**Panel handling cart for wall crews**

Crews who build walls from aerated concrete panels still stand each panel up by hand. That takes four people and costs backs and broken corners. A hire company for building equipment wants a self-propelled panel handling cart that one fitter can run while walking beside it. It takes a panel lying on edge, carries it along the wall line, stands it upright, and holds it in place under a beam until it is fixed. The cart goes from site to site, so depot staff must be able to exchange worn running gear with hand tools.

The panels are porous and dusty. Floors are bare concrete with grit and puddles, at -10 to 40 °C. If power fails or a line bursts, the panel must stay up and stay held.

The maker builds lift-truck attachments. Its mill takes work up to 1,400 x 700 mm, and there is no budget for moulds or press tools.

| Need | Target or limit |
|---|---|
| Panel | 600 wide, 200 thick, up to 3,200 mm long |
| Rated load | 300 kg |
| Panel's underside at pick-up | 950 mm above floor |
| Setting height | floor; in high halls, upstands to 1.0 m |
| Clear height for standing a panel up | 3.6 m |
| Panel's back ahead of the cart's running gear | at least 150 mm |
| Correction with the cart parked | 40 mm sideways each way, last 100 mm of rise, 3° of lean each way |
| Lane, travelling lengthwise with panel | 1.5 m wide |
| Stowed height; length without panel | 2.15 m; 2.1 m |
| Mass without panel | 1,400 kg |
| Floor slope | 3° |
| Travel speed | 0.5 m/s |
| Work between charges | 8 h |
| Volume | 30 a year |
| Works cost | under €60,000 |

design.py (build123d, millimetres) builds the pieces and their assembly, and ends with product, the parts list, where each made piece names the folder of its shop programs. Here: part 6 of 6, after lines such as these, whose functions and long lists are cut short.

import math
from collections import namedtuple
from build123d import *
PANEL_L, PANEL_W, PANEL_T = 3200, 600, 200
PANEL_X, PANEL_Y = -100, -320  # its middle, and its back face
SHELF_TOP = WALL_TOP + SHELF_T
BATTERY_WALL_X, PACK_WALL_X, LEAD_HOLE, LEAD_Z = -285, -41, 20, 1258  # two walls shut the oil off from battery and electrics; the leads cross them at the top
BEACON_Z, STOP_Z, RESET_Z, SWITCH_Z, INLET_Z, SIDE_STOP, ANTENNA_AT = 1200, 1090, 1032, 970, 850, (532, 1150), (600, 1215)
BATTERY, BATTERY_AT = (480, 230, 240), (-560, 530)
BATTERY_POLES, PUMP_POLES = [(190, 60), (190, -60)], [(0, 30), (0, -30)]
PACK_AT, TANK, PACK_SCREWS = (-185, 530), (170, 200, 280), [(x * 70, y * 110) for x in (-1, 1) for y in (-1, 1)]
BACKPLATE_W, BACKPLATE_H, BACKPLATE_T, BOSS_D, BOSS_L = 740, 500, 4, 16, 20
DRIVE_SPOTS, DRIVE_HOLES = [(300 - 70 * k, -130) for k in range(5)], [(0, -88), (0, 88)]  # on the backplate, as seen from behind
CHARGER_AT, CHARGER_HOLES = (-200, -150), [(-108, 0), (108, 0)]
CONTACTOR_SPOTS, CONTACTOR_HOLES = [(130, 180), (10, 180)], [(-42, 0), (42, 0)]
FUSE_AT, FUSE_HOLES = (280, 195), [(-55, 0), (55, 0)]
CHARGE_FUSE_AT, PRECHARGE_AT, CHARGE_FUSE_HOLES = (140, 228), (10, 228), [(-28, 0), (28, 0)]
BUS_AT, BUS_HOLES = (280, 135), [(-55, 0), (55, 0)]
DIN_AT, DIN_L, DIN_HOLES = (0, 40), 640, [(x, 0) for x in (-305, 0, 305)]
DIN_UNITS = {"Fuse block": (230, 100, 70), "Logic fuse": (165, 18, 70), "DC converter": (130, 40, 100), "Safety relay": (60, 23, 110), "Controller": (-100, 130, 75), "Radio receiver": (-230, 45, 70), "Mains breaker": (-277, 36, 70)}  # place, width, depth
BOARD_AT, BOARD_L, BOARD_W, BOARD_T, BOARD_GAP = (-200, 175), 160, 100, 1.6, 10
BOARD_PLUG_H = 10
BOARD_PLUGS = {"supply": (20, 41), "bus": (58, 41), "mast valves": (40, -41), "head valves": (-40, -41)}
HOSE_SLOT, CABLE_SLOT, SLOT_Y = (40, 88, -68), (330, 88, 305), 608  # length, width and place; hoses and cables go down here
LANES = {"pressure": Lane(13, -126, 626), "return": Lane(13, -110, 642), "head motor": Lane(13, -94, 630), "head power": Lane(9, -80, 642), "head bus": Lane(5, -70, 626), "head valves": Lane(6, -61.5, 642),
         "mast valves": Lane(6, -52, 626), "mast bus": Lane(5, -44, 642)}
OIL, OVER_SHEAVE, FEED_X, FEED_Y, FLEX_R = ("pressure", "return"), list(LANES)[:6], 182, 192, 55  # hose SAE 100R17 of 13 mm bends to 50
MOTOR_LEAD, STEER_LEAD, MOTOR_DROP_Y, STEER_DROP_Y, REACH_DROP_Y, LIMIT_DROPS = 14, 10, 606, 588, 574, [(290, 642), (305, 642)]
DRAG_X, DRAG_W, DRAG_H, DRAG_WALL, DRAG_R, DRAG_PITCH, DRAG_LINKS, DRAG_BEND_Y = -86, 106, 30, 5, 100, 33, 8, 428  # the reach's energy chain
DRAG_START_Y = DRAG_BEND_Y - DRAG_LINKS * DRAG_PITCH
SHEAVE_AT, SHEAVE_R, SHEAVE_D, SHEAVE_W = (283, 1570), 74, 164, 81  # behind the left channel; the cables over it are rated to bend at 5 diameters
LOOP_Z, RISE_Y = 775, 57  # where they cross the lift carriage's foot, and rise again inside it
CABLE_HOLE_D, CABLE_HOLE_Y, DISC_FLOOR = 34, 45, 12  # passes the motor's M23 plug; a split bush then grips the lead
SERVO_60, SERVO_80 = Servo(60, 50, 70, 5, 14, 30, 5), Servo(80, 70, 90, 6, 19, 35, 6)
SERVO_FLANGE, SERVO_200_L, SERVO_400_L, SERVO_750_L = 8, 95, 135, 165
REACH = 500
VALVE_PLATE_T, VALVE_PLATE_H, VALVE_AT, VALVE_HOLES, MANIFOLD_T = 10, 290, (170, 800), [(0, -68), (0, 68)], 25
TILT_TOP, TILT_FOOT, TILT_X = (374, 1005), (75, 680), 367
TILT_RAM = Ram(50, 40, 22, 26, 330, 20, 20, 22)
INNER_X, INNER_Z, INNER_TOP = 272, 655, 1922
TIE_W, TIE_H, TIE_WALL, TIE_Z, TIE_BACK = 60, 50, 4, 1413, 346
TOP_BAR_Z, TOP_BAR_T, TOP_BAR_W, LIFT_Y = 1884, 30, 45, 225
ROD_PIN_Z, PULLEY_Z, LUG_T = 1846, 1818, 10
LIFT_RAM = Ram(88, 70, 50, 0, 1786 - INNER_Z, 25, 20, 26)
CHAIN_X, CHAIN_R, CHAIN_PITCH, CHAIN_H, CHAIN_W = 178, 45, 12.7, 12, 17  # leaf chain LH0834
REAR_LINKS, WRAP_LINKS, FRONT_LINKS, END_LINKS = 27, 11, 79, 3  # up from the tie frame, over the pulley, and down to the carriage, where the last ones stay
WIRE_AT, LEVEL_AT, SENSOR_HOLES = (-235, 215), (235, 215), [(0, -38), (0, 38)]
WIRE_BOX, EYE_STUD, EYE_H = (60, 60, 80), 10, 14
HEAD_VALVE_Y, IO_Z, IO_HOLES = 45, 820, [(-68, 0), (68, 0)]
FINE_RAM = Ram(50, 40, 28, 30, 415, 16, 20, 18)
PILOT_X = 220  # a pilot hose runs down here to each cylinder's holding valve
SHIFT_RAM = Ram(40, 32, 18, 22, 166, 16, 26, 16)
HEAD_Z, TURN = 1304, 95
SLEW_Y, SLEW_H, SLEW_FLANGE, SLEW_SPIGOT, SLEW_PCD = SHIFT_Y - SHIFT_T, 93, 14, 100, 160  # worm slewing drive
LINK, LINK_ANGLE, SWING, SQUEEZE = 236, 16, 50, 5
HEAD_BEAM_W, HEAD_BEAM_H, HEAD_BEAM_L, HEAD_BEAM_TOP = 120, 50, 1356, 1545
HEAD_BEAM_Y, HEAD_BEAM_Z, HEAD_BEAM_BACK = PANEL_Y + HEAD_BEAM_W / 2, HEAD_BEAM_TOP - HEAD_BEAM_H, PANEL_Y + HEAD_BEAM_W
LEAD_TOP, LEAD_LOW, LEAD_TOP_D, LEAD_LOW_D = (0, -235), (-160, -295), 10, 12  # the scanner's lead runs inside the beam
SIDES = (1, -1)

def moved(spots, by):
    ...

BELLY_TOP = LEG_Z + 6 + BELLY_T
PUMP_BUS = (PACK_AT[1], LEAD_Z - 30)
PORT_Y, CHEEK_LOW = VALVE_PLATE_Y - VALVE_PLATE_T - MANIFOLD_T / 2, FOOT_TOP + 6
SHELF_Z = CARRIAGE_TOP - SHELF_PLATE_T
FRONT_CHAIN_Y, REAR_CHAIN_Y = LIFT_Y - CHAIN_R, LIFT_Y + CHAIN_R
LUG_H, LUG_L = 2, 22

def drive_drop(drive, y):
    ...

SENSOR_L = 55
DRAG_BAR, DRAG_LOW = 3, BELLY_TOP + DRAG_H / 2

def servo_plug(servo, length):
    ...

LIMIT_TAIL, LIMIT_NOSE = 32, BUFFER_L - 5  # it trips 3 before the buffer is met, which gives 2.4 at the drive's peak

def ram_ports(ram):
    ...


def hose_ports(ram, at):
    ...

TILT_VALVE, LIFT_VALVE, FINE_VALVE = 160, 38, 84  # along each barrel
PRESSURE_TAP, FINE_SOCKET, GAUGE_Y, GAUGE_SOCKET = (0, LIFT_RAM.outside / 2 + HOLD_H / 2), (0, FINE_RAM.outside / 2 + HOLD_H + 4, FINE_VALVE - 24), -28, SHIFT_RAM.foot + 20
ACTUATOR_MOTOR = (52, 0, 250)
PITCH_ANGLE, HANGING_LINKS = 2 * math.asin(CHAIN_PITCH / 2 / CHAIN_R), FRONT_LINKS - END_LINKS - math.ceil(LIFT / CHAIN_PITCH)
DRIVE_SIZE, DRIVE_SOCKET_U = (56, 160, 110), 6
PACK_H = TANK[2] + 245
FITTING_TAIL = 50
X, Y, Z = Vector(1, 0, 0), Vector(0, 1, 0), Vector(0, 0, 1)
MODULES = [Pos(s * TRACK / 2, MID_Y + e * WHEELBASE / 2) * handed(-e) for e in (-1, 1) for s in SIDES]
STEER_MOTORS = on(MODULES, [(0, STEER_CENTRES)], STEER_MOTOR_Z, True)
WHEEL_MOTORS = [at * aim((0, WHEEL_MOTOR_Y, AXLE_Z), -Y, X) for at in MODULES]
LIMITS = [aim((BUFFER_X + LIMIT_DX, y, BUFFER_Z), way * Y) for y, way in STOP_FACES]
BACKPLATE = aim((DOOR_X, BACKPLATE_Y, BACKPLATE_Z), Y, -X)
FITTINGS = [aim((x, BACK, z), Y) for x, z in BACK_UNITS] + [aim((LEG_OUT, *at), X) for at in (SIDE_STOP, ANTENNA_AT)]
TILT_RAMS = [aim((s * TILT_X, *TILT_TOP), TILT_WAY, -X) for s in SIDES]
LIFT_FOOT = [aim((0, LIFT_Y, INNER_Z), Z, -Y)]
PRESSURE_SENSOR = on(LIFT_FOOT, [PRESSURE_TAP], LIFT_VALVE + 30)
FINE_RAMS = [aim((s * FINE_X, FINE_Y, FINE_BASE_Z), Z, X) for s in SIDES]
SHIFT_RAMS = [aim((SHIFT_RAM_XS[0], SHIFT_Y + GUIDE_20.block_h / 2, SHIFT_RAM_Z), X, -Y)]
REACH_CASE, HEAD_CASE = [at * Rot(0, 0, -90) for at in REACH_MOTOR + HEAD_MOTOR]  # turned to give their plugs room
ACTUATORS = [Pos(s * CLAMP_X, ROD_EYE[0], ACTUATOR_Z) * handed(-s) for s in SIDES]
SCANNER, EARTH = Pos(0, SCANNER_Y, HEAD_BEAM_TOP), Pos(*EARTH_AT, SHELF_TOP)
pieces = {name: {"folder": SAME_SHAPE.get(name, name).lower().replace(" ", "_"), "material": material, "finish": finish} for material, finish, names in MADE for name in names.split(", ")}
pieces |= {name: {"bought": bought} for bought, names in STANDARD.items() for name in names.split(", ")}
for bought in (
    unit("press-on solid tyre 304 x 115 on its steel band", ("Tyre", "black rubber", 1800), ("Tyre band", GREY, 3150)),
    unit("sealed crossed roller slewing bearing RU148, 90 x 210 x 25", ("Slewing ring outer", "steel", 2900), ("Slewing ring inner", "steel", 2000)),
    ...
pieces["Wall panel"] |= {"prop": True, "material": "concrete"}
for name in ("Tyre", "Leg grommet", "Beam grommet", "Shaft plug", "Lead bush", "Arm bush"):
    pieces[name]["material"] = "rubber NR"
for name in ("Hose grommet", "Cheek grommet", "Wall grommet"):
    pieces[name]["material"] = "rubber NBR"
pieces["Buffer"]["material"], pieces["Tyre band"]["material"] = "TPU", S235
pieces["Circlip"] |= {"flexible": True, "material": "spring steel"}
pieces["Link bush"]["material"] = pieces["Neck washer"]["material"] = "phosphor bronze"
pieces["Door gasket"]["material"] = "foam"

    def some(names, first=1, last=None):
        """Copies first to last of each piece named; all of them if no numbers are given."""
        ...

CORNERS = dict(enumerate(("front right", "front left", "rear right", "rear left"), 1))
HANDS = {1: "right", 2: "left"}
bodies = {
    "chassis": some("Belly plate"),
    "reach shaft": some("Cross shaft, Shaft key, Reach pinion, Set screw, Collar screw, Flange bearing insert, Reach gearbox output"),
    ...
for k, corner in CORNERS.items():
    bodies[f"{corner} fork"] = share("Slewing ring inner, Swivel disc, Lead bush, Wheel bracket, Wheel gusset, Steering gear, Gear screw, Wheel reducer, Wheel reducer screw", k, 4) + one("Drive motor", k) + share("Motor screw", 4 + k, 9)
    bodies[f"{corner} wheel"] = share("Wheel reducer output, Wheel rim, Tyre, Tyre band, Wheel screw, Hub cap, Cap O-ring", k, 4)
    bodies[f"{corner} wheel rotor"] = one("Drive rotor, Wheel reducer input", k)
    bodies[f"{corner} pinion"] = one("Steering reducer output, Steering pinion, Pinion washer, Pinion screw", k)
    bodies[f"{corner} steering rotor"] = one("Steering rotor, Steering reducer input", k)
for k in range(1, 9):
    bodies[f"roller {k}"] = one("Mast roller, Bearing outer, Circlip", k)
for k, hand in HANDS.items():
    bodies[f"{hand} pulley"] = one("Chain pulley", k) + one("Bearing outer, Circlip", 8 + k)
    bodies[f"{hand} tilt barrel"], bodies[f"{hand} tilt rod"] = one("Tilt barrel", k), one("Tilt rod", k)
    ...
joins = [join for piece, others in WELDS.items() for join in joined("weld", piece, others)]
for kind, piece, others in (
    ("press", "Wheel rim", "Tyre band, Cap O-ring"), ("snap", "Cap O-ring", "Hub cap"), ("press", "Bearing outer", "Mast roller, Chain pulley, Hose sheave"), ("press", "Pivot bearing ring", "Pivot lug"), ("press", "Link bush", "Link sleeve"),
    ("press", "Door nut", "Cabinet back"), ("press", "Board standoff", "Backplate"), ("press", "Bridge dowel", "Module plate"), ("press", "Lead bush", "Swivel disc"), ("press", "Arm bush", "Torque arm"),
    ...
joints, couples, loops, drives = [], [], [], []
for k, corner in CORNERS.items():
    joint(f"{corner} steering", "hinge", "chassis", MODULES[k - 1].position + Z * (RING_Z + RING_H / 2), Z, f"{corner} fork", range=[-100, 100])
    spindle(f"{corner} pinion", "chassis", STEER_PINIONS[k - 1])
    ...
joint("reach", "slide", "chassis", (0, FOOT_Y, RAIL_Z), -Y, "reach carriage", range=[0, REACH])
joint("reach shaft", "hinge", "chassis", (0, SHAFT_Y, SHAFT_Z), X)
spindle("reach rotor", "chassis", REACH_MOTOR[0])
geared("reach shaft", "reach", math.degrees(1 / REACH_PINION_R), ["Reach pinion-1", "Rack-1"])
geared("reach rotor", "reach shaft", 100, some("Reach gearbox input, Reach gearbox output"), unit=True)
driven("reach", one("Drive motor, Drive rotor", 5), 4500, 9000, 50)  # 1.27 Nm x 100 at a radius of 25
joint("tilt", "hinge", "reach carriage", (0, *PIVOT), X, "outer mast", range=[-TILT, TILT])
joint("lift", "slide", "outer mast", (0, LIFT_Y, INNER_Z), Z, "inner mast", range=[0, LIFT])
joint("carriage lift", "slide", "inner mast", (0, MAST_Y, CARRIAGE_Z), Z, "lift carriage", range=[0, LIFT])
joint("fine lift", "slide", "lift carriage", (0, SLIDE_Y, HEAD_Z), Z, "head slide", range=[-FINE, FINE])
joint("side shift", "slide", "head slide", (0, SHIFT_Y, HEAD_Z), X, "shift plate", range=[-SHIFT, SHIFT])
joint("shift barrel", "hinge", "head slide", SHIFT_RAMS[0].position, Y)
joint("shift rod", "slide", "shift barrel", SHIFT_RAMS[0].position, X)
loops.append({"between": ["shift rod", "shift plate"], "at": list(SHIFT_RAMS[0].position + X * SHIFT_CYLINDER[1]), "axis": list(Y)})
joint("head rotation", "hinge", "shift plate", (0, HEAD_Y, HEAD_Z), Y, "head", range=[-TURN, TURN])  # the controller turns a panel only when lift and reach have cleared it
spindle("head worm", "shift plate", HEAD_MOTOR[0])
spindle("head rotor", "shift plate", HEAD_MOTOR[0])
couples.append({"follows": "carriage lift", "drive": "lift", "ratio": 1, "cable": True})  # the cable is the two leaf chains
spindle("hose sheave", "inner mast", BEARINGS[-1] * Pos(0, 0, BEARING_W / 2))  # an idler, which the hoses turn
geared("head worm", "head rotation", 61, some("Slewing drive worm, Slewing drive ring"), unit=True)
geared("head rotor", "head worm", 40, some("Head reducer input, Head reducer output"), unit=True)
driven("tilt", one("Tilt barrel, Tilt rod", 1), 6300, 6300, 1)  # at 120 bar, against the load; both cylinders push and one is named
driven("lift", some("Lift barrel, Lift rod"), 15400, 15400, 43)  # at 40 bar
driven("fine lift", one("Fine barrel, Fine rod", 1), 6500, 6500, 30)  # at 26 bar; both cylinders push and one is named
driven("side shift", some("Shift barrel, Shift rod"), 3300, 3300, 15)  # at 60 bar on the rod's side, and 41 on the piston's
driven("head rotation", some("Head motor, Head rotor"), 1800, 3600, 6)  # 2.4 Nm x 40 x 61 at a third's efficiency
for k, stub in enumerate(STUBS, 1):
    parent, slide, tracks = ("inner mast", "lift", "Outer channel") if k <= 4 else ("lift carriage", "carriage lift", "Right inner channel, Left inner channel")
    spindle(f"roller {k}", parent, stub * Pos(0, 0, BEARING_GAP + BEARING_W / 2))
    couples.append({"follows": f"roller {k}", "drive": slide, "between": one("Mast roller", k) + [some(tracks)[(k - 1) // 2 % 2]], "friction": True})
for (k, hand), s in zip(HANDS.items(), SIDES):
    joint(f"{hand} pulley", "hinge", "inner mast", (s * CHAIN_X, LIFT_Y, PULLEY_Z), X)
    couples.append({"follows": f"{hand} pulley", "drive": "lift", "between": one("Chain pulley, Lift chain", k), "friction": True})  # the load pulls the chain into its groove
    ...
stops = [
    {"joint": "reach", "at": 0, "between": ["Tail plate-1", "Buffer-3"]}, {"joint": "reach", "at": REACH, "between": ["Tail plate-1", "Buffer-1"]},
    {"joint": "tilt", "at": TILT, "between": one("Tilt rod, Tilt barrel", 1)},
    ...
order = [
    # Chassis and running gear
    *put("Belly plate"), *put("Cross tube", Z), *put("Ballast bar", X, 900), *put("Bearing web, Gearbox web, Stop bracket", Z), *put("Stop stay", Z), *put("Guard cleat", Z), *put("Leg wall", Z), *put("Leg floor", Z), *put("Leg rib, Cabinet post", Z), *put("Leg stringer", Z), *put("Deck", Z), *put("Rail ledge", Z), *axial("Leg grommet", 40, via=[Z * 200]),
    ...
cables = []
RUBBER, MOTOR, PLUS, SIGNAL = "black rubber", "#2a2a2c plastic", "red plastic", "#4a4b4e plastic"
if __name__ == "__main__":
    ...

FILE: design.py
    def cable(d, finish, *way):
        """Runs through corners, rounded to 3.2 diameters; a body's name, or another radius, holds for the corners after it."""
        body, radius, corners = "chassis", 3.2 * d, []
        for item in way:
            if isinstance(item, str):
                body = item
            elif isinstance(item, (int, float)):
                radius = item
            else:
                corners.append((Vector(item), body, radius))
        legs = [(q[0] - p[0]).normalized() for p, q in zip(corners, corners[1:])]
        through = []
        for (at, body, radius), before, after in zip(corners, legs[:1] + legs, legs + legs[-1:]):
            half = math.radians(before.get_angle(after)) / 2
            marks = [(at, before)]
            if half > 0.01:
                tangent, rise = radius * math.tan(half), radius * (1 / math.cos(half) - 1)
                marks = [(at - before * tangent, before), (at + (after - before).normalized() * rise, (before + after).normalized()), (at + after * tangent, after)]
            for spot, heading in marks:
                if not through or math.dist(spot, through[-1][1]) > 0.1:
                    through.append([body, [round(v, 2) for v in spot], [round(v, 4) for v in heading]])
        cables.append({"d": d, "finish": finish, "through": through})

    def point(place, at):
        return (place * Pos(*at)).position

    def at_y(p, y):
        return Vector(p.X, y, p.Z)

    def at_z(p, z):
        return Vector(p.X, p.Y, z)

    def bridge(d, finish, a, b, y, *between):
        """From one terminal to another, standing off at y."""
        cable(d, finish, a, at_y(a, y), *between, at_y(b, y), b)

    def hoop(d, finish, a, b, z):
        """From one terminal to another, standing off at z."""
        cable(d, finish, a, at_z(a, z), at_z(b, z), b)

    for x in (CHAIN_X, -CHAIN_X):  # the links that pass from one side of the pulley to the other
        cable(CHAIN_H, "#d6d6d8 paint", "outer mast", (x, REAR_CHAIN_Y, PULLEY_Z - CHAIN_PITCH), "inner mast", (x, REAR_CHAIN_Y, PULLEY_Z))
        cable(CHAIN_H, "#d6d6d8 paint", "inner mast", (x, FRONT_CHAIN_Y, PULLEY_Z - HANGING_LINKS * CHAIN_PITCH), "lift carriage", (x, FRONT_CHAIN_Y, PULLEY_Z - (FRONT_LINKS - END_LINKS) * CHAIN_PITCH))

    # Terminals in the cabinet
    def terminal(at, du, dv, height):
        return point(BACKPLATE, (at[0] + du, at[1] + dv, BACKPLATE_T + height))

    def socket(drive, dv, du=0):
        return terminal(DRIVE_SPOTS[drive - 1], DRIVE_SOCKET_U + du, dv, DRIVE_SIZE[2] + 10)

    def front(name, du, dv):
        return terminal((DIN_UNITS[name][0], DIN_AT[1]), du, dv, DIN_UNITS[name][2])

    def edge(name, du, height, way=1):
        return terminal((DIN_UNITS[name][0], DIN_AT[1]), du, way * 48, height)

    def board(name):
        return terminal(BOARD_AT, *BOARD_PLUGS[name], BOARD_GAP + BOARD_T + BOARD_PLUG_H - BACKPLATE_T)

    BEACON, BACK_STOP, SWITCH, INLET, RESET, RIGHT_STOP, ANTENNA = [point(place, (0, 0, -FITTING_TAIL)) for place in FITTINGS]
    POLES = [Vector(x, y, SHELF_TOP + BATTERY[2] + 16) for x, y in moved(BATTERY_POLES, BATTERY_AT)]
    PUMP = [Vector(x, y, SHELF_TOP + PACK_H + 12) for x, y in moved(PUMP_POLES, PACK_AT)]
    FUSE, CONTACTS = [terminal(FUSE_AT, s * 30, 0, 38) for s in SIDES], [terminal(at, s * 18, 0, 84) for at in CONTACTOR_SPOTS for s in SIDES]
    MINUS = [terminal(BUS_AT, du, 0, 34) for du in (30, 0, -30)]
    CHARGE_FUSE, PRECHARGE = [[terminal(at, s * 12, 0, 27) for s in SIDES] for at in (CHARGE_FUSE_AT, PRECHARGE_AT)]

    def over_walls(start, x):
        """Up from a pole, and through the bay walls to x."""
        return [start, at_z(start, LEAD_Z), (x, start.Y, LEAD_Z)]

    # Power
    cable(12, PLUS, *over_walls(POLES[0], FUSE[0].X), at_y(FUSE[0], POLES[0].Y), FUSE[0])
    bridge(12, PLUS, FUSE[1], SWITCH, 565)
    cable(12, PLUS, SWITCH + (11, 24, 0), (CONTACTS[0].X, SWITCH.Y + 24, SWITCH_Z), at_y(CONTACTS[0], SWITCH.Y + 24), CONTACTS[0])
    bridge(12, PLUS, CONTACTS[1], CONTACTS[2], 555)
    cable(12, PLUS, *over_walls(PUMP[0], CONTACTS[3].X), at_y(CONTACTS[3], PUMP[0].Y), CONTACTS[3])
    cable(12, RUBBER, *over_walls(POLES[1], 100), (100, 457, MINUS[0].Z), MINUS[0] - (4, 6, 0))
    cable(12, RUBBER, *over_walls(PUMP[1], 100), at_y(MINUS[1] - X * 85, 505), at_y(MINUS[1], 505), MINUS[1])
    start, end = CONTACTS[3] - (0, 7, 4), edge("Fuse block", -35, 37)
    cable(12, PLUS, start, at_z(start, 1105), (400, start.Y, 1105), (340, end.Y, 1105), at_z(end, 1105), end)
    cable(12, RUBBER, MINUS[2] - (0, 6, 4), edge("Fuse block", 20, 28))
    cable(4, PLUS, CONTACTS[0] - (4, 7, 0), CONTACTS[0] - (22, 7, 0), (295, 505, 1084), at_z(edge("Logic fuse", 0, 40), 1084), edge("Logic fuse", 0, 40))
    for stud, end, y in ((CONTACTS[0], PRECHARGE[0], 506), (CONTACTS[3], PRECHARGE[1], 480)):
        cable(3, PLUS, stud + (0, -7, 4), (stud.X, stud.Y - 7, end.Z), at_y(end, y), end + Y * 7)
    hoop(4, PLUS, edge("Logic fuse", 0, 40, -1), edge("DC converter", 0, 40, -1), 945)
    cable(4, RUBBER, MINUS[2] + (4, -6, 2), MINUS[2] + (40, -14, 2), (335, 445, MINUS[2].Z), edge("DC converter", 0, 17))
    breaker, lug_end = edge("Mains breaker", 0, 35, -1), point(EARTH, (-LUG_L, 0, 2.5))
    cable(7, RUBBER, INLET + (11, 20, 0), (80, INLET.Y + 20, INLET_Z), (80, INLET.Y + 20, 730), (80, 540, 676), (breaker.X, 540, 676), (breaker.X, 540, 920), at_z(breaker, 920), breaker)  # on the floor, apart from the signals
    bridge(7, RUBBER, front("Mains breaker", 0, 14), terminal(CHARGER_AT, 0, 25, 70), 545)
    cable(3, "#9bb52a plastic", INLET, at_y(INLET, lug_end.Y), (INLET.X, lug_end.Y, lug_end.Z), lug_end)
    for finish, dv, x, z, stud in ((PLUS, 30, 800, 1255, CHARGE_FUSE[1]), (RUBBER, 10, 812, 1267, MINUS[1])):
        start = terminal(CHARGER_AT, -98, dv, 27)
        cable(5, finish, start, (x, start.Y, start.Z), (x, start.Y, z), (stud.X, start.Y, z), (stud.X, start.Y, stud.Z + 4))
    start = CHARGE_FUSE[0] - X * 4
    cable(5, PLUS, start, (FUSE[1].X, start.Y, start.Z), (FUSE[1].X, start.Y, FUSE[1].Z + 4))
    for k, y in enumerate((590, 590, 605, 594, 582), 1):
        bridge(10, RUBBER, front("Fuse block", 60 - 20 * k, -14), socket(k, 55), y)
    bridge(6, RUBBER, front("Fuse block", -40, 14), board("supply"), 548, (275, 548, 1090), (600, 548, 1090))

    # Control and stop circuit; the lead from drive to drive carries CAN and both channels of safe torque off
    for k in range(1, 5):
        bridge(5, SIGNAL, socket(k, 20, -7), socket(k + 1, 20, 7), 566)
    bridge(5, SIGNAL, front("Controller", 55, -14), socket(5, 20, -7), 566)
    bridge(5, SIGNAL, front("Safety relay", 0, -17), socket(1, 20, 7), 630)
    hoop(5, SIGNAL, edge("DC converter", -10, 62), edge("Safety relay", 0, 62), 1082)
    hoop(5, SIGNAL, edge("DC converter", -10, 45), edge("Controller", 55, 45), 1082)
    hoop(5, SIGNAL, edge("Controller", -55, 30), edge("Radio receiver", 0, 30), 1082)
    hoop(5, SIGNAL, edge("Safety relay", 0, 60, -1), edge("Radio receiver", 0, 40, -1), 935)
    hoop(5, SIGNAL, edge("Safety relay", 0, 40, -1), edge("Controller", 55, 40, -1), 948)
    for at, s, du in zip((*CONTACTOR_SPOTS, PRECHARGE_AT), (-1, 1, 1), (7, -7, 0)):  # coils and mirror contacts
        start, end = edge("Safety relay", du, 14), terminal(at, s * (32 if du else 20), 0, 14)
        cable(4, SIGNAL, start, at_z(start, 1100), (start.X + du * 0.5, end.Y, end.Z), end)
    bridge(5, SIGNAL, front("Safety relay", 0, 17), BACK_STOP, 580, (395, 580, STOP_Z))
    bridge(4, SIGNAL, front("Safety relay", 0, 6), RESET, 590)
    start = front("Safety relay", 0, -5)
    cable(5, SIGNAL, start, at_y(start, 600), (810, 600, start.Z), RIGHT_STOP - X * 40, RIGHT_STOP)
    start = front("Radio receiver", 10, 14)
    cable(4, RUBBER, start, at_y(start, 585), (start.X, 585, ANTENNA.Z), ANTENNA - X * 40, ANTENNA)
    bridge(4, SIGNAL, front("Controller", 55, 14), BEACON, 578, (500, 578, BEACON_Z))
    start, pump = front("Controller", 40, 14), Vector(PACK_AT[0] + 57, PACK_AT[1], 1120)
    cable(5, SIGNAL, start, at_y(start, pump.Y), (start.X, *PUMP_BUS), at_z(pump + X * 28, PUMP_BUS[1]), pump + X * 28, pump)
    bridge(5, SIGNAL, front("Controller", -40, 14), board("bus"), 525)

    def down_to(start, x, y, z, back=646):
        """From a terminal, behind the units and down to the cable entry."""
        return [start, at_y(start, back), (start.X, back, z), (x, back, z), (x, y, 700)]

    BELLY_RUN = BELLY_TOP + 7
    cable(5, SIGNAL, *down_to(front("Controller", -30, -14), *LIMIT_DROPS[0], 760), (*LIMIT_DROPS[0], 500), (290, 545, 500), (290, 440, BELLY_RUN), (290, 86, BELLY_RUN), (240, 86, BELLY_RUN), (240, -70, BELLY_RUN),
          at_y(LIMITS[0].position, -70), point(LIMITS[0], (0, 0, -LIMIT_TAIL)))
    cable(5, SIGNAL, *down_to(front("Controller", -40, -14), *LIMIT_DROPS[1], 750), (*LIMIT_DROPS[1], 560), (LIMIT_DROPS[1][0], 652, 530), at_y(LIMITS[1].position, 652), point(LIMITS[1], (0, 0, -LIMIT_TAIL)))

    # Steering, wheel and reach motors
    def down_from(drive, dv, y, z):
        start = socket(drive, dv)
        return [start, at_y(start, y), (start.X, y, z)]

    for k, drive, z in ((1, 4, 580), (2, 1, 622), (3, 5, 612), (4, 2, 600)):
        module, s = MODULES[k - 1], 1 if k % 2 else -1
        plug, beyond = [point(STEER_MOTORS[k - 1], Vector(servo_plug(SERVO_60, SERVO_200_L)) + Y * out) for out in (0, 160)]  # each lead has a spare loop between the middle ribs, so that its plug can come down with the module
        along_leg = [(s * 480, STEER_DROP_Y, z), (s * 480, 380, z - 10), *[(s * x, y, plug.Z) for x, y in ((480, -190), (550, -190), (550, -70), (620, -70), (620, -120))], at_y(plug, -230)] if k < 3 else [(s * 520, STEER_DROP_Y, z), (s * 510, beyond.Y, z), beyond]
        cable(STEER_LEAD, MOTOR, *down_from(drive, -55, STEER_DROP_Y, z), *along_leg, plug)
        plug, over = point(WHEEL_MOTORS[k - 1], servo_plug(SERVO_60, SERVO_400_L)), point(module, (0, 0, 510))
        along_leg = [(s * 680, MOTOR_DROP_Y, z), (s * 680, 380, 560), (s * 680, over.Y, over.Z)] if k < 3 else [(over.X, MOTOR_DROP_Y, z)]
        cable(MOTOR_LEAD, MOTOR, *down_from(drive, -20, MOTOR_DROP_Y, z), *along_leg, over, at_z(over, 425),
              f"{CORNERS[k]} fork", point(module, (0, CABLE_HOLE_Y, 337)), point(module, (0, CABLE_HOLE_Y, 250)), at_z(plug, 250), plug)
    plug, drop = point(REACH_CASE, servo_plug(SERVO_60, SERVO_400_L)), drive_drop(3, REACH_DROP_Y)
    cable(MOTOR_LEAD, MOTOR, *down_from(3, -55, 596, 728), (*drop, 700), (*drop, 650), (drop[0], 560, 600), (90, 560, 600), (90, 545, 508), (90, 440, plug.Z), plug + X * 46, plug)

    # Forward on the belly plate, through the energy chain into the reach carriage, and over the sheave into the lift carriage
    def to_reach_carriage(name):
        d, x, y = LANES[name]
        radius = FLEX_R if name in OIL else 3.2 * d
        feed, turn = (-366 - x, -26 - x) if name in OIL else (FEED_X - x, FEED_Y + x)
        drop, high = [(HOSE_SLOT[2], y, 503)] * (name in OIL), DRAG_LOW + 2 * DRAG_R
        return [*drop, (feed, y, 503), (feed, 545, 503), (feed, 440, BELLY_RUN), (feed, turn, BELLY_RUN), (x, turn, BELLY_RUN), (x, DRAG_START_Y + 4, DRAG_LOW - 3), (x, DRAG_START_Y + 60, DRAG_LOW),
                DRAG_R, (x, DRAG_BEND_Y + DRAG_R, DRAG_LOW), (x, DRAG_BEND_Y + DRAG_R, high), "reach carriage", radius, (x, 370 if name in OIL else 360, high)]

    def to_lift_carriage(name):
        x, back, front, top = LANES[name].x, SHEAVE_AT[0] + SHEAVE_R, SHEAVE_AT[0] - SHEAVE_R, SHEAVE_AT[1] + SHEAVE_R
        return [FLEX_R, (x, 360, 1000), (x, 338, 1200), (x, 338, 1300), "outer mast", (x, back, TIE_Z - 65), (x, back, TIE_Z + 40), "inner mast", SHEAVE_R, (x, back, top), (x, front, top),
                "lift carriage", FLEX_R, (x, front, LOOP_Z), (x, RISE_Y, LOOP_Z)]

    def from_cabinet(name, start, z, back):
        return [*down_to(start, FEED_X - LANES[name].x, LANES[name].drop, z, back), *to_reach_carriage(name)]

    PORT_X, HEAD_PORT_Z, IO_TOP = VALVE_AT[0] - 45, SHELF_Z - MANIFOLD_T / 2, IO_Z + 45

    for name, y, dz, port_y in zip(OIL, (545, 575), (40, 60), (53, 37)):
        (d, x, drop), start = LANES[name], Vector(PACK_AT[0] + 60, y, SHELF_TOP + TANK[2] + 30)
        cable(d, RUBBER, FLEX_R, start, (HOSE_SLOT[2], y, start.Z), (HOSE_SLOT[2], drop, 730), *to_reach_carriage(name), (x, PORT_Y, VALVE_AT[1] - dz), (PORT_X, PORT_Y, VALVE_AT[1] - dz))
        cable(d, RUBBER, FLEX_R, "reach carriage", (PORT_X, PORT_Y, VALVE_AT[1] + dz), (x, PORT_Y, VALVE_AT[1] + dz), *to_lift_carriage(name), (x, RISE_Y, 1000), (x, port_y, HEAD_PORT_Z), (-45, port_y, HEAD_PORT_Z))
    plug, (d, x, drop) = point(HEAD_CASE, servo_plug(SERVO_80, SERVO_750_L)), LANES["head motor"]
    cable(d, MOTOR, *down_from(3, -20, drop, 770), (FEED_X - x, drop, 700), *to_reach_carriage("head motor"), *to_lift_carriage("head motor"), (x, RISE_Y, 1180), 3.2 * d, (150, 90, 1300), (150, -20, 1370), (285, -20, 1370),
          (285, -20, 900), (285, -108, 720), "shift plate", (plug.X, -108, 720), at_y(plug, -108), plug)
    start, (d, x, drop) = front("Fuse block", -27, 19), LANES["head power"]
    cable(d, RUBBER, start, at_y(start, 620), (start.X, 620, 760), (FEED_X - x, drop, 700), *to_reach_carriage("head power"), *to_lift_carriage("head power"), 3.2 * d, (x, RISE_Y, 930), (-30, -22, 930), (-30, -22, IO_TOP))
    d, x, _ = LANES["head bus"]
    cable(d, SIGNAL, *from_cabinet("head bus", front("Controller", -20, -14), 780, 646), *to_lift_carriage("head bus"), 3.2 * d, (x, RISE_Y, 890), (-42, -35, 890), (-42, -35, IO_TOP))
    d, x, _ = LANES["head valves"]
    cable(d, SIGNAL, *from_cabinet("head valves", board("head valves"), 850, 634), *to_lift_carriage("head valves"), 3.2 * d, (x, RISE_Y, 960), (x, 85, 1060), (-140, 85, 1200), (-140, 75, SHELF_Z - 42), (-85, 75, SHELF_Z - 42))
    d, x, _ = LANES["mast valves"]
    cable(d, SIGNAL, *from_cabinet("mast valves", board("mast valves"), 860, 634), (x, 360, 705), (50, 346, 705), (50, 346, VALVE_AT[1] - 30), (VALVE_AT[0] - 85, 346, VALVE_AT[1] - 30))
    (d, x, _), level = LANES["mast bus"], Vector(LEVEL_AT[0] - 22, LEVEL_AT[1], INNER_Z + 12)
    cable(d, SIGNAL, *from_cabinet("mast bus", front("Controller", 0, -14), 800, 646), (x, 360, 680), (118, 360, 680), (118, 335, 735), "outer mast", (185, 228, 760), level + (-28, 13, 0), level + Y * 13)
    cable(5, SIGNAL, "outer mast", level - Y * 15, level - (43, 15, 0), (120, 158, INNER_Z + 5), (-150, 158, INNER_Z + 5), (-180, WIRE_AT[1], level.Z), (WIRE_AT[0] + WIRE_BOX[0] / 2, WIRE_AT[1], level.Z))
    start = point(PRESSURE_SENSOR[0], (0, 0, SENSOR_L))
    cable(5, SIGNAL, "outer mast", start, start + Z * 22, (98, 258, start.Z + 22), (98, 258, level.Z), level - X * 50, level)
    cable(1, "steel", "outer mast", (*WIRE_AT, INNER_Z + WIRE_BOX[2]), "inner mast", (*WIRE_AT, TOP_BAR_Z - EYE_H))  # the height encoder's wire

    # Hoses from the valve blocks to the cylinders, and the leads of their transducers
    port = point(LIFT_FOOT[0], hose_ports(LIFT_RAM, LIFT_VALVE)[1])
    cable(13, RUBBER, FLEX_R, "reach carriage", (PORT_X + 90, PORT_Y, 860), (275, PORT_Y, 860), (275, 250, 860), "outer mast", (140, LIFT_Y, 840), port + X * 68, port)
    for tilt_ram, fine_ram, hand, s in zip(TILT_RAMS, FINE_RAMS, HANDS.values(), SIDES):
        for port, z in zip(hose_ports(TILT_RAM, TILT_VALVE), (VALVE_AT[1] + 10, VALVE_AT[1] - 10)):
            cable(9, RUBBER, "reach carriage", (VALVE_AT[0] + s * 45, PORT_Y, z), (s * TILT_X, PORT_Y, z), f"{hand} tilt barrel", point(tilt_ram, Vector(port) + Y * 28), point(tilt_ram, port))
        pilot, port, plug = [point(fine_ram, at) for at in (*hose_ports(FINE_RAM, FINE_VALVE), FINE_SOCKET)]
        cable(9, RUBBER, "lift carriage", (s * 45, -15, HEAD_PORT_Z), (s * 120, -15, HEAD_PORT_Z), (s * 170, -2, 1410), (port.X, -2, 1410), at_y(port, -2), port)
        cable(7, RUBBER, "lift carriage", (s * 45, 5, HEAD_PORT_Z), (s * 105, 5, HEAD_PORT_Z), (s * 160, -2, 1390), (s * PILOT_X, -2, 1390), (s * PILOT_X, -2, pilot.Z), (s * PILOT_X, -40, pilot.Z), at_y(pilot, -62), pilot)
        cable(5, SIGNAL, "lift carriage", plug, at_y(plug, -45), (s * 250, -20, 1150), (s * 250, -20, 1330), (s * 140, -20, 1330), (s * 50, -52, 1300), (s * 50, -52, IO_TOP))

    def into_slide(x):
        return [(x, -32, 1050), "head slide", (x, -32, 1240), (x, -84, 1240)]

    for port, s in zip(ram_ports(SHIFT_RAM), (-1, 1)):
        port = point(SHIFT_RAMS[0], port)
        cable(7, RUBBER, "lift carriage", (s * 45, 105, HEAD_PORT_Z), (s * 105, 105, HEAD_PORT_Z), (s * 105, 105, 1380), (port.X, 20, 1330), (port.X, 20, 1050), *into_slide(port.X), (port.X, -84, port.Z - 24), port - Z * 24, port)
    plug = point(SHIFT_RAMS[0], (-14, GAUGE_Y, GAUGE_SOCKET))
    cable(5, SIGNAL, "lift carriage", (-22, -45, IO_TOP), (-22, -45, 960), *into_slide(plug.X), at_y(plug, -84), plug)

    # Through the hollow slewing drive to the clamps and the scanner
    def into_head(x, z):
        return ["lift carriage", (x, -22, IO_TOP), (x, 20, 960), (x, 20, 1250), (x, -35, 1250), (x, -35, 1020), "shift plate", (x, -90, 1020), (x, -90, z), (x, SLEW_Y, z), "head", (x, -295, z)]

    for hand, s, place in zip(HANDS.values(), SIDES, ACTUATORS):
        end = point(place, ACTUATOR_MOTOR)
        cable(8, RUBBER, *into_head(s * 11, HEAD_Z - 6), (s * 200, -295, HEAD_Z - 6), (s * 400, -255, end.Z + 30), f"{hand} actuator", end + Z * 30, end)
    inside = HEAD_BEAM_Z + HEAD_BEAM_H / 2
    cable(5, RUBBER, *into_head(0, HEAD_Z + 12), (*LEAD_LOW, HEAD_Z + 12), (*LEAD_LOW, inside), (*LEAD_TOP, inside), (*LEAD_TOP, HEAD_BEAM_TOP))

    STEER = [f"{corner} steering" for corner in CORNERS.values()]
    product = {
        "name": "Wall panel installation robot",
        "yearly": 30,
        "pieces": pieces,
        "bodies": bodies,
        "joins": joins,
        "joints": joints,
        "stops": stops,
        "loops": loops,
        "couples": couples,
        "drives": drives,
        "rolls": {"along": [1, 0, 0], "wheels": [[f"{corner} wheel", f"Tyre-{k}"] for k, corner in CORNERS.items()]},
        "tools": [{"on": "Head plate-1", "at": [0, PANEL_Y - PANEL_T / 2, HEAD_Z], "payload_kg": 300}],  # so loaded, and steered toward the wall, it stands to 26 degrees drawn in, 16 raised, and 6 raised, reached out and tilted 3 forward
        "carries": [{"on": some("Lower pad"), "newtons": 3000}],
        "cables": cables,
        "order": order,
        "show": [
            {"move": {"roll": 500}, "seconds": 1},
            {"move": {"lift": 600, "reach": REACH, "tilt": -3, **dict.fromkeys(STEER, 90)}, "seconds": 1.4},
            {"move": {"head rotation": -90}, "seconds": 1.4},
            {"move": {"lift": 260, "tilt": 0, "side shift": 40}, "seconds": 1},
            {"move": {"fine lift": -120, "side shift": -40}, "seconds": 0.6},
            {"move": {"right clamp": SWING, "left clamp": SWING}, "seconds": 0.8},
        ],
        "spec": {"size": [PANEL_L, None, INNER_TOP], "grams": 1240000, "volts": 24, "run_hours": 8},
    }
